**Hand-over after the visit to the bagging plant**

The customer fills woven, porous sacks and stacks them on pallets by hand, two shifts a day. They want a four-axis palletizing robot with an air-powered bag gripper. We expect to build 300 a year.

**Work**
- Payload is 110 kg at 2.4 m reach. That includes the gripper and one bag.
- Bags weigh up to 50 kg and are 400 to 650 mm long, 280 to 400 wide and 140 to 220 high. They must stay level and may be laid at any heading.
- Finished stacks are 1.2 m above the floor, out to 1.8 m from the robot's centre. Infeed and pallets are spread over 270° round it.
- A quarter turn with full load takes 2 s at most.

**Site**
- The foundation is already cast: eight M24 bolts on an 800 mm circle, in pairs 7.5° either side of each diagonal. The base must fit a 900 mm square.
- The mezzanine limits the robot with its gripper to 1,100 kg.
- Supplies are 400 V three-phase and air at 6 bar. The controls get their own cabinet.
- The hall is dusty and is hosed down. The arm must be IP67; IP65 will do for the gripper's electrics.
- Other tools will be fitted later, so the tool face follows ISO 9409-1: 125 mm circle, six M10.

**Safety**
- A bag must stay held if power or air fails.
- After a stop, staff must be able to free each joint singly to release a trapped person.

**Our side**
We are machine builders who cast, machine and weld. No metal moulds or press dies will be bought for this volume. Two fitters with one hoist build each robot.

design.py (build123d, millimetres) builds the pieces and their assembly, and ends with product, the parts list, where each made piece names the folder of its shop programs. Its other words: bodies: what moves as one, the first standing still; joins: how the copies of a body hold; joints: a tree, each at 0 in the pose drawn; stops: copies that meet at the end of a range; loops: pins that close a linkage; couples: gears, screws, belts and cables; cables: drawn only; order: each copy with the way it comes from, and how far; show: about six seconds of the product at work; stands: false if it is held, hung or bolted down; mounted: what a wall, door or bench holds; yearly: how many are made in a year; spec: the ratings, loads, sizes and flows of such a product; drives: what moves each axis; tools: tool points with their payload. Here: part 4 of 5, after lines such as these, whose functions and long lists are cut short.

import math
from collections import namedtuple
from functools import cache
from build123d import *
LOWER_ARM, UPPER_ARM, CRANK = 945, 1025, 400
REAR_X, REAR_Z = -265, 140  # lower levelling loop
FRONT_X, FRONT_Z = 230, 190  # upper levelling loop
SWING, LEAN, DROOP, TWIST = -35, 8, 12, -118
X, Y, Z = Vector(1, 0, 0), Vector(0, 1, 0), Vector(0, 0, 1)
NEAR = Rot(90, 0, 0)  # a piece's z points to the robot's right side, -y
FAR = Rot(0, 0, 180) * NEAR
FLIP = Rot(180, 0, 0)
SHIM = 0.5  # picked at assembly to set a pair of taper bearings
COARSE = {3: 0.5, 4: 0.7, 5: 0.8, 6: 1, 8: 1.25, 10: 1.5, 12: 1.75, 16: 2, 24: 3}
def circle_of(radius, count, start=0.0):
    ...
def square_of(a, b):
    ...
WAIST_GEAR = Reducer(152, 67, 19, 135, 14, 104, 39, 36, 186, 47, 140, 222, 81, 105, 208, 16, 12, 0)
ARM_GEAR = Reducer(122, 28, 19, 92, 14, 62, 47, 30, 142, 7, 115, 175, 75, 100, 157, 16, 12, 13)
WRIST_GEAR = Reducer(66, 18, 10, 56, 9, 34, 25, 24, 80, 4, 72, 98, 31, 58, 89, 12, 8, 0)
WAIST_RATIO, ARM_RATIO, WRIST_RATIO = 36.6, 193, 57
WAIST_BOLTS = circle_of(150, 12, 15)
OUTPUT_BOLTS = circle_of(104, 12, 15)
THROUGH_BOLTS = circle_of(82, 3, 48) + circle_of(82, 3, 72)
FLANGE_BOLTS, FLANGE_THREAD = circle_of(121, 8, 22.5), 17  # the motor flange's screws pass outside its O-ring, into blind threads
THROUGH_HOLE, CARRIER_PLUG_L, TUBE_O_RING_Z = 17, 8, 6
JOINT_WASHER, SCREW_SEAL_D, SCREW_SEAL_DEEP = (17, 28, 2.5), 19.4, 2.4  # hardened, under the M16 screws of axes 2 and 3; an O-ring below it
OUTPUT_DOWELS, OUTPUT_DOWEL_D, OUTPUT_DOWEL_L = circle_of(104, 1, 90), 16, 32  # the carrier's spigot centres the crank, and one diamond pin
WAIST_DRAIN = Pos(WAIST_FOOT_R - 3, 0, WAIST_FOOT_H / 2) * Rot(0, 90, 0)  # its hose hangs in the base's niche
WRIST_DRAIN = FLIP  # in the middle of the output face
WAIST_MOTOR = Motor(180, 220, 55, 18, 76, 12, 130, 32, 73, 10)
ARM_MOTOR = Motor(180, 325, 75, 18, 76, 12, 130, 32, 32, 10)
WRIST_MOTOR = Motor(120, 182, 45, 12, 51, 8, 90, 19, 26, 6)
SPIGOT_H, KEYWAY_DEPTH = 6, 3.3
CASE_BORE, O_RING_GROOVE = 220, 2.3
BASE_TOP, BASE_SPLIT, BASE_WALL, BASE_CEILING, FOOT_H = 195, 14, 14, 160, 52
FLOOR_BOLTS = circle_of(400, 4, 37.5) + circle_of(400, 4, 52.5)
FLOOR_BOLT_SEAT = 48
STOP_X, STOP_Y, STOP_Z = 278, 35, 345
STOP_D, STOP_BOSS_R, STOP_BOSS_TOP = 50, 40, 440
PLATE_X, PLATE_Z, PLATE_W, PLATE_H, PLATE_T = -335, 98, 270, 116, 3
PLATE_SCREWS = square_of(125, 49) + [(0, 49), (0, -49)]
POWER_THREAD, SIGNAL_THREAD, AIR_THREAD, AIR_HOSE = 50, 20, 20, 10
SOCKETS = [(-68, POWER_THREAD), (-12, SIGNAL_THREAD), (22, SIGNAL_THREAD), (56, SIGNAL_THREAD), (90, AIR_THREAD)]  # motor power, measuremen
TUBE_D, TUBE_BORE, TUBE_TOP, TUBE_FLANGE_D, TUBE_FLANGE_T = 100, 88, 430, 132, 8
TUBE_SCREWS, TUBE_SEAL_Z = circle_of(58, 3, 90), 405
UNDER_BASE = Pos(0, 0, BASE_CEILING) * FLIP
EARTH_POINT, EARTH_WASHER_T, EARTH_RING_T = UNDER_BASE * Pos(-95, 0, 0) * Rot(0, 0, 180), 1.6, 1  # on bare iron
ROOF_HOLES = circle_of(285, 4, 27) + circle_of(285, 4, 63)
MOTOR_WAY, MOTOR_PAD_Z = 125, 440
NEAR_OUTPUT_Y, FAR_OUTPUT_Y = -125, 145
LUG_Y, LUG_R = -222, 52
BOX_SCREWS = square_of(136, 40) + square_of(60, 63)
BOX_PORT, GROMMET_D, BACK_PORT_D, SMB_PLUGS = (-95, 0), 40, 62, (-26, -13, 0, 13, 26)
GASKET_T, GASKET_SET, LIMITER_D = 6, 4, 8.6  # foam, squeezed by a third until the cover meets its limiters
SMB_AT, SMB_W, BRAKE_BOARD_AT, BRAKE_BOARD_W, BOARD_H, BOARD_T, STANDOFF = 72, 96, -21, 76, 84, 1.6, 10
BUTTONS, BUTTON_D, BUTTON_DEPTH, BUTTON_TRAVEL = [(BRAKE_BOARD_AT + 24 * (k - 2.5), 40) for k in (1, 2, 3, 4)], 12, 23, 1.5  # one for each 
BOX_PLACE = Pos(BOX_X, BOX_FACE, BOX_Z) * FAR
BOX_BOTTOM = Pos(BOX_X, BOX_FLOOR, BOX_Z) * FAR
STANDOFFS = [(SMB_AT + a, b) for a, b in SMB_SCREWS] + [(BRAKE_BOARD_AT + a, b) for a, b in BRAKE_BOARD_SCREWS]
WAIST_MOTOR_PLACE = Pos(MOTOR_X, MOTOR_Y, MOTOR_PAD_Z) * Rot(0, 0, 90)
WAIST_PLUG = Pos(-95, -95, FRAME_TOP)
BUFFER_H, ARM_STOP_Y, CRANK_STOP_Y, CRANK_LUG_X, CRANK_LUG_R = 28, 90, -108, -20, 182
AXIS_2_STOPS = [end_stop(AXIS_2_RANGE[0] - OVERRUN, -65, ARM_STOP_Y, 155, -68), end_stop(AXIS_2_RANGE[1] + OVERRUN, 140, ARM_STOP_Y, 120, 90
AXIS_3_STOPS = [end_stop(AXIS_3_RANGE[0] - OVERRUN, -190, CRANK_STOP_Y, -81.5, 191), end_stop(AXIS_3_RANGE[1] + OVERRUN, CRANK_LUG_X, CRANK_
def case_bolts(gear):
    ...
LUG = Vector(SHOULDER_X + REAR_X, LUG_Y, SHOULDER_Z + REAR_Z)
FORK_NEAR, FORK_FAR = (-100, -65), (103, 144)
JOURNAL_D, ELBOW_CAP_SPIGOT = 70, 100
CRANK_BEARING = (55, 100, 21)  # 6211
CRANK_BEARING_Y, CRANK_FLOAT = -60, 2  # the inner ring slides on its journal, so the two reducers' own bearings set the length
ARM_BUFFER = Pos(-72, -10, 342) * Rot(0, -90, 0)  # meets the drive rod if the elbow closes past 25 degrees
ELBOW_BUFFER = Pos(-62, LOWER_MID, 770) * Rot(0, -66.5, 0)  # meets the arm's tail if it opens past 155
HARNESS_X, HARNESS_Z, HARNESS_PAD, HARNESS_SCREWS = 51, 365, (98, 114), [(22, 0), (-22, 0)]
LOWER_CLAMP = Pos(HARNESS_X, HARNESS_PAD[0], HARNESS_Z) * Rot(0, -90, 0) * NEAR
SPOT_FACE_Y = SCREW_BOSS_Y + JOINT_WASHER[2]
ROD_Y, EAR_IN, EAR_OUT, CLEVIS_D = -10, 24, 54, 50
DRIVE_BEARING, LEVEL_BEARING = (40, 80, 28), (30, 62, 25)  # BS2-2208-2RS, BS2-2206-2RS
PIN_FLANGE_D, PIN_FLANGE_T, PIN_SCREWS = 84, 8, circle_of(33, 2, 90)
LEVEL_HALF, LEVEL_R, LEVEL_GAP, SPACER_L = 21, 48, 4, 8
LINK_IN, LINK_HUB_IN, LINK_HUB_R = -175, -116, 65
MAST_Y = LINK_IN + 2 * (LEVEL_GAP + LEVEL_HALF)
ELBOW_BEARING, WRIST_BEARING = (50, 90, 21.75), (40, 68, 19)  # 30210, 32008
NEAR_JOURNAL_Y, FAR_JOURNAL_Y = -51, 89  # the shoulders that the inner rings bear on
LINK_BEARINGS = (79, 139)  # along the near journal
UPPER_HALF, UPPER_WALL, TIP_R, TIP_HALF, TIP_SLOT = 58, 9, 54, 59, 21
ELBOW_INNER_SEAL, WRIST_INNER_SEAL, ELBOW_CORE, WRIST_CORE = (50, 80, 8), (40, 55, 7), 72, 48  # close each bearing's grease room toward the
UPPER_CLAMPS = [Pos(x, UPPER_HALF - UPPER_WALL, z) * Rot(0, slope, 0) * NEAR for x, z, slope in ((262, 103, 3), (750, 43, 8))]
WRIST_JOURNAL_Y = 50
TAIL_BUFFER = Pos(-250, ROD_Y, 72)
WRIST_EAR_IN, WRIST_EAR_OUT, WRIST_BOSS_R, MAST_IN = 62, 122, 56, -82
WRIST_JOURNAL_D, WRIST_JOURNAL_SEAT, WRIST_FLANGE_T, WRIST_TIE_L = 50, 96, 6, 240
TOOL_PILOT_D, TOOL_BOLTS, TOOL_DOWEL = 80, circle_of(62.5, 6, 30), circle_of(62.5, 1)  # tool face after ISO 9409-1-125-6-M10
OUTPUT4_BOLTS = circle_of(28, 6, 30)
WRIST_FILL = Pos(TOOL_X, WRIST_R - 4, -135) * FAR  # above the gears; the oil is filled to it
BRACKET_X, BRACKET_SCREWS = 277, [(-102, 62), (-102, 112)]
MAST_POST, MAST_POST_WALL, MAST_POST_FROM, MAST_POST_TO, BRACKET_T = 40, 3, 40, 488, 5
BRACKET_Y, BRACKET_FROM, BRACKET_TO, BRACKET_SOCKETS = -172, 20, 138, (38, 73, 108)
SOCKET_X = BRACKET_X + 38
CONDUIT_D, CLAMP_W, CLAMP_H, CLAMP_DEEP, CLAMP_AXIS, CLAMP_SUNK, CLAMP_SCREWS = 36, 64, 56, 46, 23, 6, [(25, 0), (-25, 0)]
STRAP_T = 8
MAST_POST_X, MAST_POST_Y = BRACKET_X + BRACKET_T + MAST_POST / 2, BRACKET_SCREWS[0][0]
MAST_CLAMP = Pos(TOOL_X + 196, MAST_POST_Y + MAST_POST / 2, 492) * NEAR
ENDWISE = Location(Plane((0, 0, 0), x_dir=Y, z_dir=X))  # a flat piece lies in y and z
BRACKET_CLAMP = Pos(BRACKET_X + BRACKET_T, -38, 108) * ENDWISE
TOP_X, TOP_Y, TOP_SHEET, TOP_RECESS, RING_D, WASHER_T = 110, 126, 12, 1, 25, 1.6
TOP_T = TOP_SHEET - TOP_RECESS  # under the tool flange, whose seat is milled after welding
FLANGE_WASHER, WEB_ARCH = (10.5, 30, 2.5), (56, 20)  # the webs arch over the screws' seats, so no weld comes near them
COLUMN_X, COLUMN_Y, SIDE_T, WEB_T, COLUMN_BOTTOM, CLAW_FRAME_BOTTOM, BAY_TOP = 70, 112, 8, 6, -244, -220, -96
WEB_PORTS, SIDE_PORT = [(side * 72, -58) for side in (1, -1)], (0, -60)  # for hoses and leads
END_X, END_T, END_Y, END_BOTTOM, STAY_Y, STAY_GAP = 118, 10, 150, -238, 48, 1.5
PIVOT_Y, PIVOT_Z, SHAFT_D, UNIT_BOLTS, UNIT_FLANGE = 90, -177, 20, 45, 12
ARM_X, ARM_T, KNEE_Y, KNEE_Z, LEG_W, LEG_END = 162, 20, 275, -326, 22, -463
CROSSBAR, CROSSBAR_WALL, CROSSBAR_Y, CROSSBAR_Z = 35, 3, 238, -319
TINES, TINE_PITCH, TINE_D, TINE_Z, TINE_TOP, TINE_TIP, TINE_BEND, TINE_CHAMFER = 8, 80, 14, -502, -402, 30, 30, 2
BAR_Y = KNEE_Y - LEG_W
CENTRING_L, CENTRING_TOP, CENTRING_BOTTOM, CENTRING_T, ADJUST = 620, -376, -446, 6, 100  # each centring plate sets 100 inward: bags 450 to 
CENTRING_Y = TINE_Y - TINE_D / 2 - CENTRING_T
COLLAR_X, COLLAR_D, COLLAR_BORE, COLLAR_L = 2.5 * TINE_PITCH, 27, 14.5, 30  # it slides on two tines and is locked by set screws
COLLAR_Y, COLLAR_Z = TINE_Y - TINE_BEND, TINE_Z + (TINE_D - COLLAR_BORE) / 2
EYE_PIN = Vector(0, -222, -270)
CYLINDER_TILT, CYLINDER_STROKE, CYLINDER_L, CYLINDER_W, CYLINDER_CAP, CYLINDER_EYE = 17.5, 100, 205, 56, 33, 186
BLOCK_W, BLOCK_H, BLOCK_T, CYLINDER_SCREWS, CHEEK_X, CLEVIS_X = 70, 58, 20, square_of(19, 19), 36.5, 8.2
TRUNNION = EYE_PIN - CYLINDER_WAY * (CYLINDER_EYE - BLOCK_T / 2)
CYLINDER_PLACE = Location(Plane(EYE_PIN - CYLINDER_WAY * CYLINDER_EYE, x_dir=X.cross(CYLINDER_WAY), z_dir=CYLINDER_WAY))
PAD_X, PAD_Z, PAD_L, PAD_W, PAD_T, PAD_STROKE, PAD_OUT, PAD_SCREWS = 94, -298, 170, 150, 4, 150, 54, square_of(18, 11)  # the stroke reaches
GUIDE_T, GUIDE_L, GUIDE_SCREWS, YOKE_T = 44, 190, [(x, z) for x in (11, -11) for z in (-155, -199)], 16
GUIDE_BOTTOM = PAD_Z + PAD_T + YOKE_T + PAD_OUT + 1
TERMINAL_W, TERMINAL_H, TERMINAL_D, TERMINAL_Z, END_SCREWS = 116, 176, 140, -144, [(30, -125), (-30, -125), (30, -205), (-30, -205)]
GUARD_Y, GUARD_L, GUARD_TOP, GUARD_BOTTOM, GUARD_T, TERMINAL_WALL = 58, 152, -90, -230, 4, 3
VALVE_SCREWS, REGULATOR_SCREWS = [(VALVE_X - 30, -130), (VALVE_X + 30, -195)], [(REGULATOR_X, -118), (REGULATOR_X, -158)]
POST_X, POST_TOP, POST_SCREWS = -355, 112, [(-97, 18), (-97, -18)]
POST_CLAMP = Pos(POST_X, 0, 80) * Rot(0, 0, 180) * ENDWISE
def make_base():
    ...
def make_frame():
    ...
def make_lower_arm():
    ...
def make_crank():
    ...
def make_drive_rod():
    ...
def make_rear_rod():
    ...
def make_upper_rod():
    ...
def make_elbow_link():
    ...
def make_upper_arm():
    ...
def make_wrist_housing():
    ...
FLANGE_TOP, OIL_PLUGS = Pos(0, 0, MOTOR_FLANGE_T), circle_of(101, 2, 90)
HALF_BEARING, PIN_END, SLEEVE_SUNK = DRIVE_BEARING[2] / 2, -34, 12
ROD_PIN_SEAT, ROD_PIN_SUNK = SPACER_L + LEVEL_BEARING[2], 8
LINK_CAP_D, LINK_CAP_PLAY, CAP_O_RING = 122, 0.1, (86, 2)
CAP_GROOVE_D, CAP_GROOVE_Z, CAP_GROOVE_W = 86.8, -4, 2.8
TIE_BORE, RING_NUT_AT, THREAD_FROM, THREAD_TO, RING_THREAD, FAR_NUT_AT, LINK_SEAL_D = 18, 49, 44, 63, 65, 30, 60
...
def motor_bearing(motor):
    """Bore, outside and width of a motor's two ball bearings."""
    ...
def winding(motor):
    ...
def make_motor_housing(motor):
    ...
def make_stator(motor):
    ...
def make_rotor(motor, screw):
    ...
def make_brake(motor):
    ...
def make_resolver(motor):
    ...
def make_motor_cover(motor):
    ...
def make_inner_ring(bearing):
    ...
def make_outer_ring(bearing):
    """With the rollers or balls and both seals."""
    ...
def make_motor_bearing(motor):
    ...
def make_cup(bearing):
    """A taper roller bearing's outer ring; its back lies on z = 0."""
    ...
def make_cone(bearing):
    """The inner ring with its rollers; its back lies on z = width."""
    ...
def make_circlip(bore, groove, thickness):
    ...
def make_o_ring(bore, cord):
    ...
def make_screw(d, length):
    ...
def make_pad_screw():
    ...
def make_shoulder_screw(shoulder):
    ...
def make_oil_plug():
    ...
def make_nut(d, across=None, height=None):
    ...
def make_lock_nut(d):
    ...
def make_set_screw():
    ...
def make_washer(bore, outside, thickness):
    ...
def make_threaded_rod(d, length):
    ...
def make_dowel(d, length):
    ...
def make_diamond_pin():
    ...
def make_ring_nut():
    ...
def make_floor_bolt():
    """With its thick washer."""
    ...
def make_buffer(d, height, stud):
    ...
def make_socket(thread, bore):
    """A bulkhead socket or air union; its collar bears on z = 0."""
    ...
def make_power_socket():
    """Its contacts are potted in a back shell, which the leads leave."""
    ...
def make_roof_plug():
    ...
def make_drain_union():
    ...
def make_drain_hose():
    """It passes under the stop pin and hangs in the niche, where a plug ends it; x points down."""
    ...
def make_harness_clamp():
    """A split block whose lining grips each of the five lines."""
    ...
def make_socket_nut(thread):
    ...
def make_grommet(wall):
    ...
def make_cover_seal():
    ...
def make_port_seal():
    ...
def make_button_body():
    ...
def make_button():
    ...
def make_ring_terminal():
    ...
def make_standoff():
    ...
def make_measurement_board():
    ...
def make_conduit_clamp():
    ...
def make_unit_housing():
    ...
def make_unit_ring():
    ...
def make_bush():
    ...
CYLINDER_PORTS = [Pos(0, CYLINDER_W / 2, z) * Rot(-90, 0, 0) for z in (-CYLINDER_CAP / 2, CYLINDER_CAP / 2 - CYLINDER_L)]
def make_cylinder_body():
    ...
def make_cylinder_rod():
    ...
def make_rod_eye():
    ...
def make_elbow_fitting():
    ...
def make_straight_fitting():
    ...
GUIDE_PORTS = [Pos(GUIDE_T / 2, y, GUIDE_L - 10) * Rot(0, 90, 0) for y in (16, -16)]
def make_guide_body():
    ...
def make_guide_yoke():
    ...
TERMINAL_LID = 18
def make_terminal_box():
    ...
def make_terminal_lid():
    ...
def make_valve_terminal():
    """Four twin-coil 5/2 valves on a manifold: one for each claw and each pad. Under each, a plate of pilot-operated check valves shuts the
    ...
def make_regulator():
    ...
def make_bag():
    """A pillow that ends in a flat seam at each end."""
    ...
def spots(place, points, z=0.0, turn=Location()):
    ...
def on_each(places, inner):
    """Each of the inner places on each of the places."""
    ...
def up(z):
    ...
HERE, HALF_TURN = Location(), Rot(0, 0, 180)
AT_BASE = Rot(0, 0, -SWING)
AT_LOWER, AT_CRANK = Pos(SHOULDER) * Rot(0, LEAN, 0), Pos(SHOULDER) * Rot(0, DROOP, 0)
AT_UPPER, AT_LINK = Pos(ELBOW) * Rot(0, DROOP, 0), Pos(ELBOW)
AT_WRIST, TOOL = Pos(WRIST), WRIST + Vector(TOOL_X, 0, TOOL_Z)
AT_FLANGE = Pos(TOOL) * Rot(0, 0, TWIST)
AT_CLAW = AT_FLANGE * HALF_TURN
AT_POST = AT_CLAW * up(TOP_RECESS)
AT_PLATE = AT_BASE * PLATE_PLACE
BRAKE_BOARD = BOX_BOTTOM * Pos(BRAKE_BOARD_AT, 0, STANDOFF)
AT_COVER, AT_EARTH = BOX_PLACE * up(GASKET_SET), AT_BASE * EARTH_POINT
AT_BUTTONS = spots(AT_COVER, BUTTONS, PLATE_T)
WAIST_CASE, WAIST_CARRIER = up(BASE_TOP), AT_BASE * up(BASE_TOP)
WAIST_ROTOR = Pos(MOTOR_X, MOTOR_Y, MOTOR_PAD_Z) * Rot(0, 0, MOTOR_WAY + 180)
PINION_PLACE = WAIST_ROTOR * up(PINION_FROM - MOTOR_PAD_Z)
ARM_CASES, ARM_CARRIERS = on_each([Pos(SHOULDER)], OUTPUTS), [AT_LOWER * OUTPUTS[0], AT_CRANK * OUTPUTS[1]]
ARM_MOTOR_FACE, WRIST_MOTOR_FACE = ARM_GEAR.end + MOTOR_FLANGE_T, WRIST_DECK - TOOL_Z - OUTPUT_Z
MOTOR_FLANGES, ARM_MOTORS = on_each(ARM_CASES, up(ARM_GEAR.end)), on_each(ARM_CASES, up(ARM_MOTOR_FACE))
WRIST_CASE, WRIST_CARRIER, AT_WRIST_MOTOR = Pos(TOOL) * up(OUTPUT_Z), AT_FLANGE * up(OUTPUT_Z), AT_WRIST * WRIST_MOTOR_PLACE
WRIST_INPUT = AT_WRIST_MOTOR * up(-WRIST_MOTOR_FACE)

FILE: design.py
ELBOW_JOURNALS = on_each([AT_LOWER * up(LOWER_ARM)], [Pos(0, NEAR_JOURNAL_Y, 0) * NEAR, Pos(0, FAR_JOURNAL_Y, 0) * FAR])
ELBOW_BEARINGS = on_each(ELBOW_JOURNALS, up(-ELBOW_BEARING[2])) + on_each(ELBOW_JOURNALS[:1], [up(LINK_BEARINGS[0] + ELBOW_BEARING[2]) * FLIP, up(LINK_BEARINGS[1] - ELBOW_BEARING[2])])
WRIST_SIDES = [AT_WRIST * NEAR, AT_WRIST * FAR]
WRIST_JOURNALS = on_each(WRIST_SIDES, up(WRIST_JOURNAL_Y))
CLEVISES = on_each([AT_CRANK, AT_UPPER], Pos(-CRANK, ROD_Y, 0) * FAR)
ROD_ENDS = [Pos(LUG) * NEAR, AT_LINK * Pos(REAR_X, LUG_Y, REAR_Z) * NEAR, AT_LINK * Pos(FRONT_X, LINK_IN, FRONT_Z) * FAR, AT_WRIST * Pos(FRONT_X, MAST_Y, FRONT_Z) * NEAR]
ROD_MIDDLES = [place.position for place in on_each(ROD_ENDS, up(LEVEL_GAP + LEVEL_HALF))]
BRACKET_PORTS = [AT_WRIST * Pos(SOCKET_X, BRACKET_Y, z) * NEAR for z in BRACKET_SOCKETS]
BASE_PORTS = spots(AT_PLATE, [(a, 0) for a, _ in SOCKETS], PLATE_T)
BASE_NUTS, BRACKET_NUTS = on_each(BASE_PORTS, up(-PLATE_T) * FLIP), on_each(BRACKET_PORTS, up(-BRACKET_T) * FLIP)
AIR_PORTS = [BASE_PORTS[4], BRACKET_PORTS[0]]
HARNESS_CLAMPS = [AT_LOWER * LOWER_CLAMP, *on_each([AT_UPPER], UPPER_CLAMPS)]
HARNESS_BOLTINGS = [spot for place, wall in zip(HARNESS_CLAMPS, (HARNESS_PAD[1] - HARNESS_PAD[0], UPPER_WALL, UPPER_WALL)) for spot in spots(place, HARNESS_SCREWS, -wall, FLIP)]
LOWER_BOLTINGS, CRANK_BOLTINGS = spots(ARM_CARRIERS[0], OUTPUT_BOLTS, SPOT_FACE_Y - FAR_OUTPUT_Y, FLIP), spots(ARM_CARRIERS[1], THROUGH_BOLTS, ARM_GEAR.back - JOINT_WASHER[2])
STOP_PLACE, AT_DRAIN = Pos(STOP_X, STOP_Y, STOP_Z), WAIST_CARRIER * WAIST_DRAIN
STOP_KEEPER = STOP_PLACE * up(STOP_BOSS_TOP - STOP_Z)
CLAMPS = [AT_WRIST * BRACKET_CLAMP, AT_WRIST * MAST_CLAMP, AT_POST * POST_CLAMP]

SIDES = [AT_CLAW, AT_CLAW * HALF_TURN]  # the near claw and the +x end; the far claw and the -x end
WEBS, END_FACES = (on_each(SIDES, Pos(x, 0, 0) * ENDWISE) for x in (COLUMN_X - WEB_T, END_X + END_T))
ALONG_BAG = [ENDWISE, ENDWISE * Rot(0, 180, 0)]
UNITS = on_each(SIDES, on_each([Pos(0, -PIVOT_Y, PIVOT_Z)], on_each(ALONG_BAG, up(END_X + END_T))))
SHAFT_ENDS = on_each(SIDES, on_each([Pos(0, -PIVOT_Y, PIVOT_Z)], on_each(ALONG_BAG, up(ARM_X + ARM_T))))
TRUNNIONS, EYE_PINS = on_each(SIDES, on_each([Pos(TRUNNION)], ALONG_BAG)), on_each(SIDES, Pos(EYE_PIN) * ENDWISE)
CYLINDERS, GUIDES, PADS = on_each(SIDES, CYLINDER_PLACE), on_each(SIDES, Pos(PAD_X, 0, GUIDE_BOTTOM)), on_each(SIDES, Pos(PAD_X, 0, PAD_Z) * Rot(0, 0, 90))
FITTINGS = on_each(CYLINDERS, [port * Rot(0, 0, angle) for port, angle in zip(CYLINDER_PORTS, (30, -90))])
COLLARS = on_each(SIDES, [Pos(side * COLLAR_X, -COLLAR_Y, COLLAR_Z) * Rot(-90, 0, 0) for side in (1, -1)])
UNIT_BOLTINGS = on_each(END_FACES, spots(HERE, UNIT_SCREWS))
POST_BOLTINGS = spots(AT_WRIST * ENDWISE, BRACKET_SCREWS, MAST_POST_X + MAST_POST / 2)


def both_sides(inner, thickness):
    """A pair of plates that stand across x, inner from the middle."""
    return [Pos(inner, 0, 0) * ENDWISE, Pos(-inner - thickness, 0, 0) * ENDWISE]


def motor_bearings(motor):
    low, high = winding(motor)
    return [up(low - motor_bearing(motor)[2]), up(high)]


def motor_screws(motor):
    return spots(HERE, square_of(motor.bolts, motor.bolts), motor.flange)


def orbits(gear):
    return spots(HERE, circle_of(gear.orbit, 3))


if __name__ == "__main__":
    assembly = Compound(children=[
        AT_BASE * make_base(),  # Base-1
        *[place * make_floor_bolt() for place in spots(AT_BASE, FLOOR_BOLTS, FLOOR_BOLT_SEAT)],  # Floor bolt
        *[place * make_roof_plug() for place in spots(AT_BASE, ROOF_HOLES, BASE_TOP - 5)],  # Roof plug
        AT_PLATE * make_connector_plate(),  # Connector plate-1
        *[place * make_screw(6, 16) for place in spots(AT_PLATE, PLATE_SCREWS, PLATE_T) + spots(AT_COVER, BOX_SCREWS, PLATE_T)],  # Cover screw
        BASE_PORTS[0] * make_power_socket(),  # Power socket-1
        BASE_NUTS[0] * make_socket_nut(POWER_THREAD),  # Power socket nut-1
        *[place * make_socket(SIGNAL_THREAD, 13) for place in BASE_PORTS[1:4] + BRACKET_PORTS[1:]],  # Signal socket
        *[place * make_socket_nut(SIGNAL_THREAD) for place in BASE_NUTS[1:4] + BRACKET_NUTS[1:]],  # Signal socket nut
        *[place * make_socket(AIR_THREAD, AIR_HOSE + 0.2) for place in AIR_PORTS],  # Air union
        *[place * make_socket_nut(AIR_THREAD) for place in (BASE_NUTS[4], BRACKET_NUTS[0])],  # Air union nut
        AT_EARTH * make_washer(6.4, 12, EARTH_WASHER_T),  # Earth washer-1
        AT_EARTH * up(EARTH_WASHER_T) * make_ring_terminal(),  # Earth terminal-1
        AT_EARTH * up(EARTH_WASHER_T + EARTH_RING_T) * make_screw(6, 12),  # Earth screw-1
        AT_BASE * up(BASE_CEILING) * make_cable_tube(),  # Cable tube-1
        *[place * make_screw(6, 20) for place in spots(AT_BASE * UNDER_BASE, TUBE_SCREWS, TUBE_FLANGE_T)],  # Tube screw
        *[place * make_screw(16, 60) for place in spots(AT_BASE * UNDER_BASE, WAIST_BOLTS)],  # Waist carrier screw

        WAIST_CASE * make_reducer_case(WAIST_GEAR),  # Waist reducer case-1
        WAIST_CARRIER * make_reducer_carrier(WAIST_GEAR),  # Waist reducer carrier-1
        *[WAIST_CARRIER * place * make_cycloid_disc(WAIST_GEAR) for place in disc_places(WAIST_GEAR)],  # Waist cycloid disc
        *[WAIST_CARRIER * place * make_eccentric_shaft(WAIST_GEAR) for place in orbits(WAIST_GEAR)],  # Waist eccentric shaft
        *[WAIST_CASE * place * make_main_bearing(WAIST_GEAR) for place in bearing_places(WAIST_GEAR)],  # Waist main bearing
        WAIST_CASE * up(WAIST_GEAR.start) * make_reducer_seal(WAIST_GEAR),  # Waist reducer seal-1
        WAIST_CASE * Rot(0, 0, MOTOR_WAY) * make_centre_gear(),  # Waist centre gear-1
        WAIST_CASE * up(spigot_seal(WAIST_GEAR)[0]) * make_o_ring(362, 5),  # Waist case O-ring-1
        WAIST_CARRIER * up(TUBE_O_RING_Z) * make_o_ring(99, 3),  # Tube O-ring-1
        *[place * make_screw(12, 45) for place in spots(WAIST_CASE, case_bolts(WAIST_GEAR), WAIST_GEAR.flange_from, FLIP)],  # Waist case screw
        HERE * make_frame(),  # Frame-1
        STOP_PLACE * make_stop_pin(),  # Stop pin-1
        STOP_KEEPER * up(END_DISC_T) * make_screw(16, 30),  # Stop pin screw-1
        *[place * make_buffer(50, BUFFER_H, 10) for place in AXIS_2_STOPS],  # Shoulder buffer
        *[place * make_buffer(40, BUFFER_H, 10) for place in AXIS_3_STOPS],  # Crank buffer
        AT_DRAIN * make_drain_union(),  # Drain union-1
        AT_DRAIN * make_drain_hose(),  # Drain hose-1
        up(TUBE_SEAL_Z + 12) * FLIP * make_lip_seal(TUBE_D, 120, 12),  # Tube seal-1
        WAIST_MOTOR_PLACE * make_motor_housing(WAIST_MOTOR),  # Waist motor housing-1
        WAIST_MOTOR_PLACE * make_stator(WAIST_MOTOR),  # Waist motor stator-1
        WAIST_ROTOR * make_rotor(WAIST_MOTOR, 8),  # Waist motor rotor-1
        *[WAIST_MOTOR_PLACE * place * make_motor_bearing(WAIST_MOTOR) for place in motor_bearings(WAIST_MOTOR)],  # Waist motor bearing
        WAIST_MOTOR_PLACE * make_brake(WAIST_MOTOR),  # Waist motor brake-1
        WAIST_MOTOR_PLACE * make_resolver(WAIST_MOTOR),  # Waist motor resolver-1
        WAIST_MOTOR_PLACE * make_motor_cover(WAIST_MOTOR),  # Waist motor cover-1
        PINION_PLACE * make_waist_pinion(),  # Waist pinion-1
        *[place * make_shaft_washer() for place in [PINION_PLACE * FLIP] + SHAFT_ENDS],  # Shaft washer
        *[place * up(SHAFT_WASHER_T) * make_screw(8, 20) for place in [PINION_PLACE * FLIP] + SHAFT_ENDS],  # Shaft screw
        *[place * up(-SPIGOT_H / 2) * make_o_ring(126, 2) for place in [WAIST_MOTOR_PLACE] + ARM_MOTORS],  # Motor O-ring
        *[place * make_screw(12, 35) for place in on_each([WAIST_MOTOR_PLACE] + ARM_MOTORS, motor_screws(ARM_MOTOR))],  # Motor screw
        *[place * make_oil_plug() for place in [WAIST_PLUG] + on_each(MOTOR_FLANGES, spots(FLANGE_TOP, OIL_PLUGS)) + [AT_WRIST * WRIST_FILL, WRIST_CARRIER * WRIST_DRAIN]],  # Oil plug

        *[place * make_standoff() for place in spots(BOX_BOTTOM, STANDOFFS)],  # Standoff
        BOX_BOTTOM * Pos(SMB_AT, 0, STANDOFF) * make_measurement_board(),  # Measurement board-1
        BRAKE_BOARD * make_brake_board(),  # Brake release board-1
        *[place * make_screw(3, 6) for place in spots(BOX_BOTTOM, STANDOFFS, STANDOFF + BOARD_T)],  # Board screw
        BOX_BOTTOM * Pos(*BOX_PORT) * make_port_seal(),  # Port seal-1
        BOX_PLACE * up((GASKET_SET - GASKET_T) / 2) * make_cover_gasket(),  # Cover gasket-1
        *[place * make_washer(6.6, LIMITER_D, GASKET_SET) for place in spots(BOX_PLACE, BOX_SCREWS)],  # Gasket limiter
        AT_COVER * make_board_cover(),  # Board cover-1
        AT_COVER * Pos(*BOX_PORT) * make_cover_seal(),  # Cover seal-1
        *[place * make_button_body() for place in AT_BUTTONS],  # Brake switch
        *[place * make_button() for place in AT_BUTTONS],  # Brake button
        *[place * up(-PLATE_T) * FLIP * make_nut(BUTTON_D, 14, 3) for place in AT_BUTTONS],  # Brake switch nut

        *[place * make_reducer_case(ARM_GEAR) for place in ARM_CASES],  # Arm reducer case
        *[place * make_reducer_carrier(ARM_GEAR) for place in ARM_CARRIERS],  # Arm reducer carrier
        *[place * make_cycloid_disc(ARM_GEAR) for place in on_each(ARM_CARRIERS, disc_places(ARM_GEAR))],  # Arm cycloid disc
        *[place * make_eccentric_shaft(ARM_GEAR) for place in on_each(ARM_CARRIERS, orbits(ARM_GEAR))],  # Arm eccentric shaft
        *[place * make_main_bearing(ARM_GEAR) for place in on_each(ARM_CASES, bearing_places(ARM_GEAR))],  # Arm main bearing
        *[place * up(ARM_GEAR.start) * make_reducer_seal(ARM_GEAR) for place in ARM_CASES],  # Arm reducer seal
        *[place * make_dowel(THROUGH_HOLE, CARRIER_PLUG_L) for place in spots(ARM_CARRIERS[0], THROUGH_BOLTS)],  # Arm reducer plug
        *[place * make_input_gear(ARM_GEAR, ARM_MOTOR, ARM_MOTOR_FACE, 8) for place in ARM_CASES],  # Arm input gear
        *[place * up(ARM_GEAR.back + 2) * FLIP * make_screw(8, 35) for place in ARM_CASES],  # Arm input screw
        *[place * make_screw(12, 35) for place in on_each(ARM_CASES, spots(HERE, case_bolts(ARM_GEAR), ARM_GEAR.flange_to - ARM_GEAR.sunk))],  # Arm case screw
        *[place * up(-O_RING_GROOVE / 2) * make_o_ring(CASE_BORE, 3) for place in MOTOR_FLANGES],  # Flange O-ring
        *[place * make_motor_flange() for place in MOTOR_FLANGES],  # Motor flange
        *[place * make_screw(10, 45) for place in on_each(MOTOR_FLANGES, spots(FLANGE_TOP, FLANGE_BOLTS))],  # Motor flange screw
        *[place * make_motor_housing(ARM_MOTOR) for place in ARM_MOTORS],  # Arm motor housing
        *[place * make_stator(ARM_MOTOR) for place in ARM_MOTORS],  # Arm motor stator
        *[place * make_rotor(ARM_MOTOR, 8) for place in ARM_MOTORS],  # Arm motor rotor
        *[place * make_motor_bearing(ARM_MOTOR) for place in on_each(ARM_MOTORS, motor_bearings(ARM_MOTOR))],  # Arm motor bearing
        *[place * make_brake(ARM_MOTOR) for place in ARM_MOTORS],  # Arm motor brake
        *[place * make_resolver(ARM_MOTOR) for place in ARM_MOTORS],  # Arm motor resolver
        *[place * make_motor_cover(ARM_MOTOR) for place in ARM_MOTORS],  # Arm motor cover

        AT_LOWER * make_lower_arm(),  # Lower arm-1
        *[place * make_washer(*JOINT_WASHER) for place in LOWER_BOLTINGS + CRANK_BOLTINGS],  # Joint washer
        *[place * up(JOINT_WASHER[2]) * make_screw(16, 70) for place in LOWER_BOLTINGS],  # Lower arm screw
        *[place * make_harness_clamp() for place in HARNESS_CLAMPS],  # Harness clamp
        *[place * make_screw(6, 25) for place in HARNESS_BOLTINGS],  # Harness screw
        AT_LOWER * ARM_BUFFER * make_buffer(50, 28, 10),  # Arm buffer-1
        AT_LOWER * ELBOW_BUFFER * make_buffer(30, 20, 8),  # Elbow buffer-1
        AT_LOWER * Pos(0, CRANK_BEARING_Y, 0) * NEAR * make_outer_ring(CRANK_BEARING),  # Crank bearing outer-1
        AT_LOWER * Pos(0, CRANK_BEARING_Y, 0) * NEAR * make_inner_ring(CRANK_BEARING),  # Crank bearing inner-1
        AT_CRANK * make_crank(),  # Crank-1
        ARM_CARRIERS[1] * FLIP * make_crank_journal(),  # Crank journal-1
        *[place * make_diamond_pin() for place in spots(ARM_CARRIERS[1], OUTPUT_DOWELS, -OUTPUT_DOWEL_L / 2)],  # Crank dowel
        *[place * up(-SCREW_SEAL_DEEP / 2) * make_o_ring(16, 2) for place in CRANK_BOLTINGS],  # Crank screw O-ring
        *[place * up(JOINT_WASHER[2]) * make_screw(16, 120) for place in CRANK_BOLTINGS],  # Crank screw
        Pos(CLEVISES[0].position) * Rot(0, LEAN, 0) * make_drive_rod(),  # Drive rod-1
        *[place * up(-HALF_BEARING) * make_outer_ring(DRIVE_BEARING) for place in CLEVISES],  # Drive bearing outer
        *[place * up(-HALF_BEARING) * make_inner_ring(DRIVE_BEARING) for place in CLEVISES],  # Drive bearing inner
        *[place * up(HALF_BEARING) * make_circlip(DRIVE_BEARING[1], 83.5, 2.5) for place in CLEVISES],  # Drive circlip
        *[place * up(-HALF_BEARING) * make_drive_guide_ring() for place in CLEVISES],  # Drive guide ring
        *[place * make_clevis_pin() for place in CLEVISES],  # Clevis pin
        *[place * make_clevis_sleeve() for place in CLEVISES],  # Clevis sleeve
        *[place * up(SLEEVE_SUNK - EAR_OUT) * FLIP * make_screw(12, 30) for place in CLEVISES],  # Sleeve screw
        *[place * make_screw(6, 20) for place in on_each(CLEVISES, spots(HERE, PIN_SCREWS, EAR_OUT + PIN_FLANGE_T))],  # Clevis pin screw

        AT_UPPER * make_upper_arm(),  # Upper arm-1
        AT_UPPER * TAIL_BUFFER * make_buffer(50, 28, 10),  # Tail buffer-1
        ELBOW_JOURNALS[0] * make_near_journal(),  # Near journal-1
        ELBOW_JOURNALS[1] * make_far_journal(),  # Far journal-1
        *[place * make_cup(ELBOW_BEARING) for place in ELBOW_BEARINGS],  # Elbow bearing cup
        *[place * make_cone(ELBOW_BEARING) for place in ELBOW_BEARINGS],  # Elbow bearing cone

        *[place * up(11) * FLIP * make_lip_seal(JOURNAL_D, ELBOW_BEARING[1], 10) for place in ELBOW_JOURNALS],  # Elbow seal
        *[place * up(-ELBOW_BEARING[2] - ELBOW_INNER_SEAL[2]) * make_lip_seal(*ELBOW_INNER_SEAL) for place in ELBOW_JOURNALS],  # Elbow inner seal
        ELBOW_JOURNALS[0] * up(-ELBOW_STUB - SHIM) * FLIP * make_elbow_spacer(),  # Elbow spacer-1
        ELBOW_JOURNALS[0] * up(-ELBOW_STUB - SHIM) * make_washer(ELBOW_SPIGOT, 42, SHIM),  # Elbow spacer shim-1
        *[place * up(RING_NUT_AT) * make_ring_nut() for place in ELBOW_JOURNALS],  # Ring nut
        ELBOW_JOURNALS[0] * up(THREAD_TO + 3) * make_lip_seal(LINK_SEAL_D, ELBOW_BEARING[1], 10),  # Link seal-1
        AT_LINK * make_elbow_link(),  # Elbow link-1
        ELBOW_JOURNALS[0] * up(LINK_BEARINGS[1] - SHIM) * make_washer(17, 24, SHIM),  # Link shim-1
        *[place * make_end_disc() for place in (ELBOW_JOURNALS[0] * up(LINK_BEARINGS[1]), STOP_KEEPER)],  # End disc
        AT_LINK * Pos(0, TIE_FROM, 0) * NEAR * make_threaded_rod(16, TIE_L),  # Elbow tie rod-1
        ELBOW_JOURNALS[1] * up(FAR_NUT_AT) * make_washer(17, 30, 3),  # Elbow washer-1
        *[place * up(z) * make_lock_nut(16) for place, z in zip(ELBOW_JOURNALS, (LINK_BEARINGS[1] + END_DISC_T, FAR_NUT_AT + 3))],  # Elbow nut
        AT_LINK * Pos(0, LUG_Y, 0) * NEAR * make_link_cap(),  # Link cap-1
        AT_LINK * Pos(0, LUG_Y, 0) * NEAR * up(CAP_GROOVE_Z) * make_o_ring(*CAP_O_RING),  # Link cap O-ring-1
        AT_LINK * Pos(0, FORK_FAR[1], 0) * FAR * make_elbow_cap(),  # Elbow cap-1

        Pos(ROD_MIDDLES[0]) * Rot(0, LEAN, 0) * make_rear_rod(),  # Rear rod-1
        Pos(ROD_MIDDLES[2]) * Rot(0, 90 + DROOP, 0) * make_upper_rod(),  # Upper rod-1
        *[place * make_rod_spacer() for place in ROD_ENDS],  # Rod spacer
        *[place * up(SPACER_L) * make_outer_ring(LEVEL_BEARING) for place in ROD_ENDS],  # Rod bearing outer
        *[place * up(SPACER_L) * make_inner_ring(LEVEL_BEARING) for place in ROD_ENDS],  # Rod bearing inner
        *[place * up(ROD_PIN_SEAT) * make_circlip(LEVEL_BEARING[1], 65, 2) for place in ROD_ENDS],  # Rod circlip
        *[place * up(SPACER_L) * make_rod_guide_ring() for place in ROD_ENDS],  # Rod guide ring
        *[place * make_rod_pin() for place in ROD_ENDS],  # Rod pin
        *[place * up(ROD_PIN_SEAT - ROD_PIN_SUNK) * make_screw(12, 65) for place in ROD_ENDS],  # Rod pin screw
        *[place * make_pivot_cap() for place in on_each(ROD_ENDS, up(LEVEL_GAP + 2 * LEVEL_HALF)) + on_each(WRIST_SIDES, up(WRIST_EAR_OUT))],  # Pivot cap

        AT_WRIST * make_wrist_housing(),  # Wrist housing-1
        *[place * up(WRIST_JOURNAL_SEAT) * make_washer(WRIST_JOURNAL_D + 0.1, LEVEL_BEARING[1] - 0.1, SHIM) for place in WRIST_SIDES],  # Wrist shim
        *[place * make_wrist_journal() for place in WRIST_JOURNALS],  # Wrist journal
        *[place * up(-WRIST_BEARING[2]) * make_cup(WRIST_BEARING) for place in WRIST_JOURNALS],  # Wrist bearing cup
        *[place * up(-WRIST_BEARING[2]) * make_cone(WRIST_BEARING) for place in WRIST_JOURNALS],  # Wrist bearing cone
        *[place * up(9) * FLIP * make_lip_seal(WRIST_JOURNAL_D, WRIST_BEARING[1], 8) for place in WRIST_JOURNALS],  # Wrist seal
        *[place * up(-WRIST_BEARING[2] - WRIST_INNER_SEAL[2]) * make_lip_seal(*WRIST_INNER_SEAL) for place in WRIST_JOURNALS],  # Wrist inner seal
        WRIST_JOURNALS[0] * up(-WRIST_STUB - SHIM) * FLIP * make_wrist_spacer(),  # Wrist spacer-1
        WRIST_JOURNALS[0] * up(-WRIST_STUB - SHIM) * make_washer(WRIST_SPIGOT, 35, SHIM),  # Wrist spacer shim-1
        WRIST_SIDES[0] * up(WRIST_TIE_L / 2) * make_threaded_rod(12, WRIST_TIE_L),  # Wrist tie rod-1
        *[place * up(WRIST_FLANGE_AT + WRIST_FLANGE_T) * make_lock_nut(12) for place in WRIST_JOURNALS],  # Wrist nut
        WRIST_CASE * make_reducer_case(WRIST_GEAR),  # Wrist reducer case-1
        WRIST_CARRIER * make_reducer_carrier(WRIST_GEAR),  # Wrist reducer carrier-1
        *[WRIST_CARRIER * place * make_cycloid_disc(WRIST_GEAR) for place in disc_places(WRIST_GEAR)],  # Wrist cycloid disc
        *[WRIST_CARRIER * place * make_eccentric_shaft(WRIST_GEAR) for place in orbits(WRIST_GEAR)],  # Wrist eccentric shaft
        *[WRIST_CASE * place * make_main_bearing(WRIST_GEAR) for place in bearing_places(WRIST_GEAR)],  # Wrist main bearing
        WRIST_CASE * up(WRIST_GEAR.start) * make_reducer_seal(WRIST_GEAR),  # Wrist reducer seal-1
        WRIST_CASE * up(spigot_seal(WRIST_GEAR)[0]) * make_o_ring(156, 2),  # Wrist case O-ring-1
        WRIST_INPUT * make_input_gear(WRIST_GEAR, WRIST_MOTOR, WRIST_MOTOR_FACE, 5),  # Wrist input gear-1
        WRIST_INPUT * up(WRIST_GEAR.back + 2) * FLIP * make_screw(5, 30),  # Wrist input screw-1
        *[place * make_screw(8, 45) for place in spots(WRIST_CASE, case_bolts(WRIST_GEAR), WRIST_GEAR.flange_from, FLIP)],  # Wrist case screw
        AT_WRIST_MOTOR * make_motor_housing(WRIST_MOTOR),  # Wrist motor housing-1
        AT_WRIST_MOTOR * make_stator(WRIST_MOTOR),  # Wrist motor stator-1
        AT_WRIST_MOTOR * make_rotor(WRIST_MOTOR, 5),  # Wrist motor rotor-1
        *[AT_WRIST_MOTOR * place * make_motor_bearing(WRIST_MOTOR) for place in motor_bearings(WRIST_MOTOR)],  # Wrist motor bearing
        AT_WRIST_MOTOR * make_brake(WRIST_MOTOR),  # Wrist motor brake-1
        AT_WRIST_MOTOR * make_resolver(WRIST_MOTOR),  # Wrist motor resolver-1
        AT_WRIST_MOTOR * make_motor_cover(WRIST_MOTOR),  # Wrist motor cover-1
        AT_WRIST_MOTOR * up(-SPIGOT_H / 2) * make_o_ring(86, 2),  # Wrist motor O-ring-1
        *[AT_WRIST_MOTOR * place * make_screw(8, 25) for place in motor_screws(WRIST_MOTOR)],  # Wrist motor screw
        AT_FLANGE * make_tool_flange(),  # Tool flange-1
        *[place * make_screw(10, 30) for place in spots(AT_FLANGE, OUTPUT4_BOLTS, TOOL_FLANGE_SUNK, FLIP)],  # Tool flange screw
        AT_WRIST * Pos(BRACKET_X, 0, 0) * ENDWISE * make_hose_bracket(),  # Hose bracket-1
        AT_WRIST * Pos(MAST_POST_X, MAST_POST_Y, 0) * make_mast_post(),  # Mast post-1
        AT_WRIST * MAST_CLAMP * up(-STRAP_T) * make_mast_strap(),  # Mast strap-1
        *[place * make_post_sleeve() for place in POST_BOLTINGS],  # Post sleeve
        *[place * make_screw(8, 60) for place in POST_BOLTINGS],  # Mast screw
        *[place * make_conduit_clamp() for place in CLAMPS],  # Conduit clamp
        *[place * make_screw(5, 45) for place in on_each(CLAMPS, spots(HERE, CLAMP_SCREWS, CLAMP_DEEP - CLAMP_SUNK))],  # Clamp screw

        AT_CLAW * make_centring_ring(),  # Centring ring-1
        AT_FLANGE * Pos(*TOOL_DOWEL[0], 1 - TOP_T) * make_dowel(10, 24),  # Tool dowel-1
        *[place * make_washer(10.5, 18, WASHER_T) for place in on_each(UNIT_BOLTINGS, up(UNIT_FLANGE))],  # Claw washer
        *[place * make_washer(*FLANGE_WASHER) for place in spots(AT_CLAW, TOOL_BOLTS, -TOP_T, FLIP)],  # Flange washer
        *[place * make_screw(10, 30) for place in spots(AT_CLAW, TOOL_BOLTS, -TOP_T - FLANGE_WASHER[2], FLIP)],  # Claw screw
        AT_CLAW * up(-TOP_T) * make_mounting_plate(),  # Mounting plate-1
        *[place * Pos(0, -COLUMN_Y, 0) * NEAR * make_side_plate() for place in SIDES],  # Side plate
        *[place * Pos(0, -COLUMN_Y, 0) * NEAR * Pos(*SIDE_PORT) * make_grommet(SIDE_T) for place in SIDES],  # Side grommet
        *[place * make_web_plate() for place in WEBS],  # Web plate
        *[place * make_grommet(WEB_T) for place in on_each(WEBS, spots(HERE, WEB_PORTS))],  # Web grommet
        *[place * make_stay() for place in on_each(SIDES, on_each([Pos(PAD_X, 0, 0)], [NEAR * up(STAY_Y), FAR * up(STAY_Y + STAY_GAP)]))],  # Stay
        *[place * up(-END_T) * make_end_plate() for place in END_FACES],  # End plate
        *[place * make_trunnion_cheek() for place in on_each(SIDES, both_sides(CHEEK_X, SIDE_T))],  # Trunnion cheek
        *[place * make_unit_housing() for place in UNITS],  # Bearing unit
        *[place * make_unit_ring() for place in UNITS],  # Bearing unit ring
        *[place * up(UNIT_FLANGE + WASHER_T) * make_screw(10, 40) for place in UNIT_BOLTINGS],  # Bearing unit screw
        *[place * up(-END_T) * FLIP * make_lock_nut(10) for place in UNIT_BOLTINGS],  # Bearing unit nut
        *[place * Pos(0, -PIVOT_Y, PIVOT_Z) * ENDWISE * make_claw_shaft() for place in SIDES],  # Claw shaft
        *[place * ARM_LIE.inverse() * make_swing_arm() for place in on_each(SIDES, both_sides(ARM_X, ARM_T))],  # Swing arm
        *[place * Pos(0, -CROSSBAR_Y, CROSSBAR_Z) * ENDWISE * make_crossbar() for place in SIDES],  # Crossbar
        *[place * make_clevis_lug() for place in on_each(SIDES, both_sides(CLEVIS_X, SIDE_T))],  # Clevis lug
        *[place * Pos(0, -CENTRING_Y, 0) * NEAR * make_centring_plate() for place in SIDES],  # Centring plate
        *[place * make_centring_gusset() for place in on_each(SIDES, both_sides(COLLAR_X - CENTRING_T / 2, CENTRING_T))],  # Centring gusset
        *[place * make_centring_collar() for place in COLLARS],  # Centring collar
        *[place * Pos(0, TINE_D - COLLAR_BORE / 2 + 6, COLLAR_L / 2) * Rot(-90, 0, 0) * make_set_screw() for place in COLLARS],  # Centring screw
        *[place * Pos(0, -BAR_Y, 0) * FAR * make_tine_bar() for place in SIDES],  # Tine bar
        *[place * make_screw(8, 30) for place in on_each(SIDES, spots(NEAR, BAR_BOLTS, KNEE_Y))],  # Tine bar screw
        *[place * make_tine() for place in on_each(SIDES, [Pos(x, 0, 0) for x in TINE_PLACES])],  # Tine
        *[place * make_cylinder_body() for place in CYLINDERS],  # Claw cylinder
        *[place * make_cylinder_rod() for place in CYLINDERS],  # Claw piston
        *[place * make_trunnion_block() for place in CYLINDERS],  # Trunnion block
        *[place * make_screw(6, 30) for place in on_each(CYLINDERS, spots(HERE, CYLINDER_SCREWS, BLOCK_T))],  # Cylinder screw
        *[place * make_elbow_fitting() for place in FITTINGS],  # Air elbow
        *[place * up(CHEEK_X) * FLIP * make_bush() for place in TRUNNIONS],  # Trunnion bush
        *[place * up(BLOCK_W / 2 + 10) * make_shoulder_screw(10) for place in TRUNNIONS],  # Trunnion screw
        *[place * up(CYLINDER_STROKE + 30) * make_nut(12, 18, 6) for place in CYLINDERS],  # Piston rod nut
        *[place * up(CYLINDER_EYE) * make_rod_eye() for place in CYLINDERS],  # Rod eye
        *[place * up(CLEVIS_X + SIDE_T) * make_shoulder_screw(32) for place in EYE_PINS],  # Eye screw
        *[place * FLIP * up(CLEVIS_X + SIDE_T) * make_lock_nut(10) for place in EYE_PINS],  # Eye nut
        *[place * make_guide_body() for place in GUIDES],  # Pad cylinder
        *[place * make_guide_yoke() for place in GUIDES],  # Pad yoke
        *[place * make_straight_fitting() for place in on_each(GUIDES, GUIDE_PORTS)],  # Air fitting
        *[place * make_screw(8, 16) for place in on_each(SIDES, spots(Pos(PAD_X, 0, 0) * NEAR, GUIDE_SCREWS, STAY_Y + WEB_T))],  # Pad cylinder screw
        *[place * make_pad() for place in PADS],  # Pad
        *[place * make_pad_screw() for place in on_each(PADS, spots(FLIP, PAD_SCREWS))],  # Pad screw
        END_FACES[0] * make_valve_guard(),  # Valve guard-1
        AT_CLAW * make_valve_terminal(),  # Valve terminal-1
        AT_CLAW * make_regulator(),  # Regulator-1
        *[place * make_screw(5, 12) for place in spots(AT_CLAW * NEAR, VALVE_SCREWS + REGULATOR_SCREWS, GUARD_Y)],  # Valve screw
        END_FACES[1] * make_terminal_box(),  # Terminal box-1
        END_FACES[1] * up(TERMINAL_D - TERMINAL_LID) * make_terminal_lid(),  # Terminal lid-1
        *[place * make_screw(6, 12) for place in spots(END_FACES[0], END_SCREWS, GUARD_T) + spots(END_FACES[1], END_SCREWS, TERMINAL_WALL)],  # End screw
        AT_POST * make_conduit_post(),  # Conduit post-1
        *[place * make_screw(8, 20) for place in spots(AT_POST, POST_SCREWS, STRAP_T)],  # Post screw
        AT_CLAW * make_bag(),  # Bag-1
    ])


# ================================================================ the product
IRON, ALLOY, STEEL, MILD, STAINLESS, BAR = "ductile iron", "aluminium A356", "alloy steel 42CrMo4", "mild steel S235", "stainless steel 304", "aluminium 6061-T6"
WHITE, GREY, DARK, BRIGHT, ZINC = "white paint", "#43464d paint", "blackened steel", "stainless steel", "zinc steel"
MADE = {
    (IRON, WHITE): ["Base", "Frame", "Lower arm", "Crank", "Drive rod", "Rear rod", "Upper arm", "Motor flange", "Elbow link"],
    (ALLOY, WHITE): ["Upper rod", "Wrist housing"],
    (BAR, WHITE): ["Pivot cap", "Link cap", "Elbow cap"],
    (BAR, "aluminium"): ["Trunnion block"],
    (STEEL, "steel"): ["Crank journal", "Near journal", "Far journal", "Wrist journal", "Rod pin", "Claw shaft", "Rod spacer"],
    (STEEL, ZINC): ["Clevis pin", "Clevis sleeve"],
    (STEEL, DARK): ["Tool flange"],
    ("case-hardening steel 16MnCr5", "steel"): ["Waist pinion"],
    (MILD, "steel"): ["Cable tube", "Centring ring"],
    (MILD, ZINC): ["Stop pin", "Shaft washer", "Hose bracket", "End disc", "Elbow spacer", "Wrist spacer"],
    (MILD, WHITE): ["Connector plate", "Board cover"],
    (BAR, GREY): ["Mounting plate", "Side plate", "Web plate", "Stay", "End plate", "Trunnion cheek"],
    (MILD, GREY): ["Swing arm", "Crossbar", "Clevis lug", "Valve guard", "Mast post", "Post sleeve", "Mast strap"],
    (STAINLESS, BRIGHT): ["Tine bar", "Tine", "Centring plate", "Centring gusset", "Centring collar", "Pad", "Conduit post"],
    ("acetal (POM)", "white plastic"): ["Drive guide ring", "Rod guide ring"],
    ("foam", "black rubber"): ["Cover gasket"],  # closed-cell EPDM
    ("FR4", "green plastic"): ["Brake release board"],
}
SCREWS = {  # class 12.9 in the joints, each set with thread locker
    "Earth screw": "M6x12", "Cover screw": "M6x16", "Tube screw": "M6x20", "Waist carrier screw": "M16x60", "Waist case screw": "M12x45", "Shaft screw": "M8x20", "Motor screw": "M12x35", "Board screw": "M3x6",
    "Arm input screw": "M8x35", "Arm case screw": "M12x35", "Motor flange screw": "M10x45", "Lower arm screw": "M16x70", "Crank screw": "M16x120", "Sleeve screw": "M12x30",
    "Clevis pin screw": "M6x20", "Rod pin screw": "M12x65", "Wrist input screw": "M5x30", "Wrist case screw": "M8x45", "Wrist motor screw": "M8x25", "Tool flange screw": "M10x30",
    "Mast screw": "M8x60", "Clamp screw": "M5x45", "Claw screw": "M10x30", "Bearing unit screw": "M10x40", "Tine bar screw": "M8x30", "Cylinder screw": "M6x30",
    "Pad cylinder screw": "M8x16", "Valve screw": "M5x12", "End screw": "M6x12", "Post screw": "M8x20", "Stop pin screw": "M16x30", "Harness screw": "M6x25",
}
PAINTED_OVER = ["Waist case screw", "Arm case screw", "Motor flange screw", "Motor screw", "Wrist case screw", "Wrist motor screw"]


def listed(v):
    return [round(c, 9) for c in Vector(v)]


def thread(d, at, way, length, male=False, pitch=None):
    return {"male": male, "d": d, "pitch": pitch or COARSE[d], "from": listed(at), "to": listed(Vector(at) + way * length)}


def tapped(d, points, z, way, length):
    return [thread(d, (a, b, z), way, length) for a, b in points]


def oil_thread(port):
    return [thread(12, port.position, -Plane(port).z_dir, 14, pitch=1.5)]


def bought(what, material, finish, grams, *threads, **more):
    return {"bought": what, "material": material, "finish": finish, "grams": grams, **({"threads": list(threads)} if threads else {}), **more}


def reducer_pieces(name, what, grams, case_threads, carrier_threads):
    parts = zip(("reducer case", "reducer carrier", "cycloid disc", "eccentric shaft", "main bearing", "reducer seal", "centre gear" if name == "Waist" else "input gear"), grams, (case_threads, carrier_threads) + ([],) * 5)
    finishes = {"reducer case": WHITE, "reducer carrier": WHITE, "reducer seal": "black rubber"}
    return {f"{name} {part}": bought(what, "rubber NBR" if "seal" in part else "steel", finishes.get(part, "steel"), mass, *threads) for part, mass, threads in parts}


def motor_pieces(name, motor, what, grams, screw, cap=WHITE):
    looks = [("housing", "aluminium", WHITE), ("stator", "steel", "copper"), ("rotor", "steel", "steel"), ("bearing", "steel", "steel"), ("brake", "steel", DARK), ("resolver", "steel", "copper"), ("cover", "aluminium", cap)]
    return {f"{name} motor {part}": bought(what, material, finish, mass, *[thread(screw, (0, 0, -motor.reach), Z, 22)] * (part == "rotor")) for (part, material, finish), mass in zip(looks, grams)}


def bearing_pieces(names, what, grams):
    return {name: bought(what, "bearing steel 100Cr6", "steel", mass) for name, mass in zip(names, grams)}


def socket_pieces(name, what, d, grams):
    return {name: bought(what, "brass", "chrome", grams, thread(d, (0, 0, 0), -Z, 18, True, 1.5)), f"{name} nut": bought(f"panel nut M{d}x1.5", "brass", "chrome", grams // 8, thread(d, (0, 0, 0), Z, 5, pitch=1.5))}


def seal_piece(size, grams):
    return bought(f"radial shaft seal {size} NBR", "rubber NBR", "black rubber", grams)


CLAW_CYLINDER, PAD_CYLINDER = "round air cylinder 50 x 100 with square end caps, 6 bar, cushioned, two reed switches 24 V", "guided air cylinder 32 x 150, 6 bar"
BUFFER, UNIT, TERMINAL = "polyurethane stop buffer 50 x 28 M10", "flange bearing unit UCFL204", "terminal box IP65 with fieldbus inputs and outputs 24 V 2 A"
DRAIN = "oil drain hose with swivel union M12x1.5 and end plug"
ARM_REDUCER, BUTTON = f"cycloidal reducer, ratio {ARM_RATIO}, 4900 N m", "panel push button 12 mm, momentary, flush, 2 A"
PIECES = {
    **{name: {"folder": name.lower().replace(" ", "_"), "material": material, "finish": finish} for (material, finish), names in MADE.items() for name in names},
    **{name: {"bought": f"ISO4762 {size}", **({"finish": WHITE} if name in PAINTED_OVER else {})} for name, size in SCREWS.items()},
    **reducer_pieces("Waist", "hollow cycloidal reducer, ratio 36.6, 3140 N m", (30000, 58000, 4500, 800, 1300, 150, 7000), [], tapped(16, WAIST_BOLTS, 0, Z, 32) + oil_thread(WAIST_DRAIN)),
    **reducer_pieces("Arm", ARM_REDUCER, (16500, 18500, 4400, 1300, 700, 60, 400), tapped(10, FLANGE_BOLTS, ARM_GEAR.end, -Z, FLANGE_THREAD), tapped(16, OUTPUT_BOLTS, 0, Z, 25)),
    "Arm reducer plug": bought(ARM_REDUCER, "steel", "steel", 14),
    **reducer_pieces("Wrist", "cycloidal reducer, ratio 57, 410 N m", (3900, 3300, 500, 230, 100, 20, 110), [], tapped(10, OUTPUT4_BOLTS, 0, Z, 17) + oil_thread(WRIST_DRAIN)),
    **motor_pieces("Waist", WAIST_MOTOR, "AC servo motor 400 V 5.6 kW, 18 N m at 3000 rpm, 4500 rpm at most, with 24 V brake, resolver and thermistor", (4700, 7500, 5000, 370, 1700, 200, 700), 8),
    **motor_pieces("Arm", ARM_MOTOR, "AC servo motor 400 V 7.5 kW, 24 N m at 3000 rpm, 4500 rpm at most, with 24 V brake, resolver and thermistor", (5500, 10000, 6200, 370, 1900, 200, 800), 8),
    **motor_pieces("Wrist", WRIST_MOTOR, "AC servo motor 400 V 1.3 kW, 4 N m at 3000 rpm, 4500 rpm at most, with 24 V brake, resolver and thermistor", (1500, 2500, 1500, 130, 700, 100, 300), 5, "#8e2a26 paint"),
    **bearing_pieces(("Crank bearing outer", "Crank bearing inner"), "ball bearing 6211-2RS C4 55x100x21", (420, 190)),
    **bearing_pieces(("Drive bearing outer", "Drive bearing inner"), "sealed spherical roller bearing BS2-2208-2RS 40x80x28", (400, 170)),
    **bearing_pieces(("Rod bearing outer", "Rod bearing inner"), "sealed spherical roller bearing BS2-2206-2RS 30x62x25", (240, 100)),
    **bearing_pieces(("Elbow bearing cup", "Elbow bearing cone"), "taper roller bearing 30210 50x90x21.75", (190, 350)),
    **bearing_pieces(("Wrist bearing cup", "Wrist bearing cone"), "taper roller bearing 32008 40x68x19", (90, 180)),
    **socket_pieces("Power socket", "keyed bulkhead socket M50, 24 poles, 690 V 35 A, IP67 with potted back shell, shell on the earth pole", POWER_THREAD, 240),
    **socket_pieces("Signal socket", "keyed bulkhead socket M20, 12 poles, 60 V 6 A, IP67 with potted back", SIGNAL_THREAD, 64),
    **socket_pieces("Air union", f"push-in bulkhead union for {AIR_HOSE} mm air hose", AIR_THREAD, 48),
    "Floor bolt": bought("foundation bolt M24 with thick washer", "steel", DARK, 400, thread(24, (0, 0, -FLOOR_BOLT_SEAT), Z, 22, True)),
    "Tube seal": seal_piece("100x120x12", 55), "Elbow seal": seal_piece("70x90x10", 35), "Link seal": seal_piece("60x90x10", 45), "Wrist seal": seal_piece("50x68x8", 20),
    "Elbow inner seal": seal_piece("50x80x8", 35), "Wrist inner seal": seal_piece("40x55x7", 12),
    "Motor O-ring": {"bought": "ORING 126x2"}, "Wrist motor O-ring": {"bought": "ORING 86x2"}, "Flange O-ring": {"bought": f"ORING {CASE_BORE}x3"},
    "Waist case O-ring": {"bought": "ORING 362x5"}, "Wrist case O-ring": {"bought": "ORING 156x2"}, "Tube O-ring": {"bought": "ORING 99x3"}, "Link cap O-ring": {"bought": "ORING {}x{}".format(*CAP_O_RING)},
    "Joint washer": bought("hardened washer ISO 7092 M16 300 HV, 17 x 28 x 2.5", "steel", DARK, 8), "Crank screw O-ring": {"bought": "ORING 16x2"},
    "Crank dowel": bought("hardened diamond locating pin 16 x 32, straight shank", "steel", "steel", 43),
    "Elbow spacer shim": bought("shim ring 30 x 42 x 0.5, steel, DIN 988", "steel", "steel", 3), "Wrist spacer shim": bought("shim ring 25 x 35 x 0.5, steel, DIN 988", "steel", "steel", 2),
    "Harness clamp": bought("split cable clamp with rubber lining, five lines of 7 to 12", "PA6", "black plastic", 85, *tapped(6, HARNESS_SCREWS, 0, Z, 18)),
    "Roof plug": bought("sealing plug for a 6.8 hole", "rubber EPDM", "white rubber", 1),
    "Drain union": bought(DRAIN, "steel", DARK, 40, thread(12, (0, 0, 0), -Z, 12, True, 1.5)), "Drain hose": bought(DRAIN, "rubber NBR", "black rubber", 25),
    "Shoulder buffer": bought(BUFFER, "rubber", "black rubber", 90, thread(10, (0, 0, 0), -Z, BUFFER_H, True)),
    "Crank buffer": bought("polyurethane stop buffer 40 x 28 M10", "rubber", "black rubber", 65, thread(10, (0, 0, 0), -Z, BUFFER_H, True)),
    "Flange washer": bought("large washer ISO 7093 M10 300 HV, 10.5 x 30 x 2.5", "steel", ZINC, 12),
    "Link shim": bought("shim ring 17 x 24 x 0.5, steel, DIN 988", "steel", "steel", 1), "Wrist shim": bought("shim ring 50 x 62 x 0.5, steel, DIN 988", "steel", "steel", 4),
    "Earth washer": {"bought": "ISO7089 M6"}, "Earth terminal": bought("crimp ring terminal M6, yellow, 4-6 mm2", "copper, tinned", "tin", 2),
    "Brake switch": bought(BUTTON, STAINLESS, BRIGHT, 5, thread(BUTTON_D, (0, 0, 0), -Z, 12, True, 0.75)), "Brake button": bought(BUTTON, STAINLESS, BRIGHT, 1),
    "Brake switch nut": bought("panel nut M12x0.75", "brass", "chrome", 1, thread(BUTTON_D, (0, 0, 0), Z, 3, pitch=0.75)),
    "Gasket limiter": bought("compression limiter for M6, 8.6 x 4", "steel", ZINC, 1),
    "Port seal": bought("split cable gland insert for a 62 hole, six cables", "rubber EPDM", "black rubber", 100),
    "Cover seal": bought("split cable gland insert for a 40 hole in 3 mm, two cables", "rubber EPDM", "black rubber", 15),
    "Oil plug": bought("screw plug DIN 908 M12x1.5 with sealing ring", "steel", ZINC, 13, thread(12, (0, 0, 0), -Z, 12, True, 1.5)),
    "Standoff": bought("hexagon standoff M3 x 10, male and female", "brass", "brass", 2, thread(3, (0, 0, 0), -Z, 6, True), thread(3, (0, 0, STANDOFF), -Z, 7)),
    "Measurement board": bought("resolver measurement unit 24 V 5 W with 7.2 V backup battery", "FR4", "green plastic", 190),
    "Web grommet": bought("rubber grommet for a 40 hole in 6 mm", "rubber EPDM", "black rubber", 7), "Side grommet": bought("rubber grommet for a 40 hole in 8 mm", "rubber EPDM", "black rubber", 8),
    "Arm buffer": bought(BUFFER, "rubber", "white rubber", 90, thread(10, (0, 0, 0), -Z, 28, True)),
    "Tail buffer": bought(BUFFER, "rubber", "black rubber", 90, thread(10, (0, 0, 0), -Z, 28, True)),  # meets nothing within the range
    "Elbow buffer": bought("polyurethane stop buffer 30 x 20 M8", "rubber", "white rubber", 30, thread(8, (0, 0, 0), -Z, 20, True)),
    "Drive circlip": bought("internal circlip DIN 472 80x2.5", "spring steel", DARK, 22, flexible=True),
    "Rod circlip": bought("internal circlip DIN 472 62x2", "spring steel", DARK, 11, flexible=True),
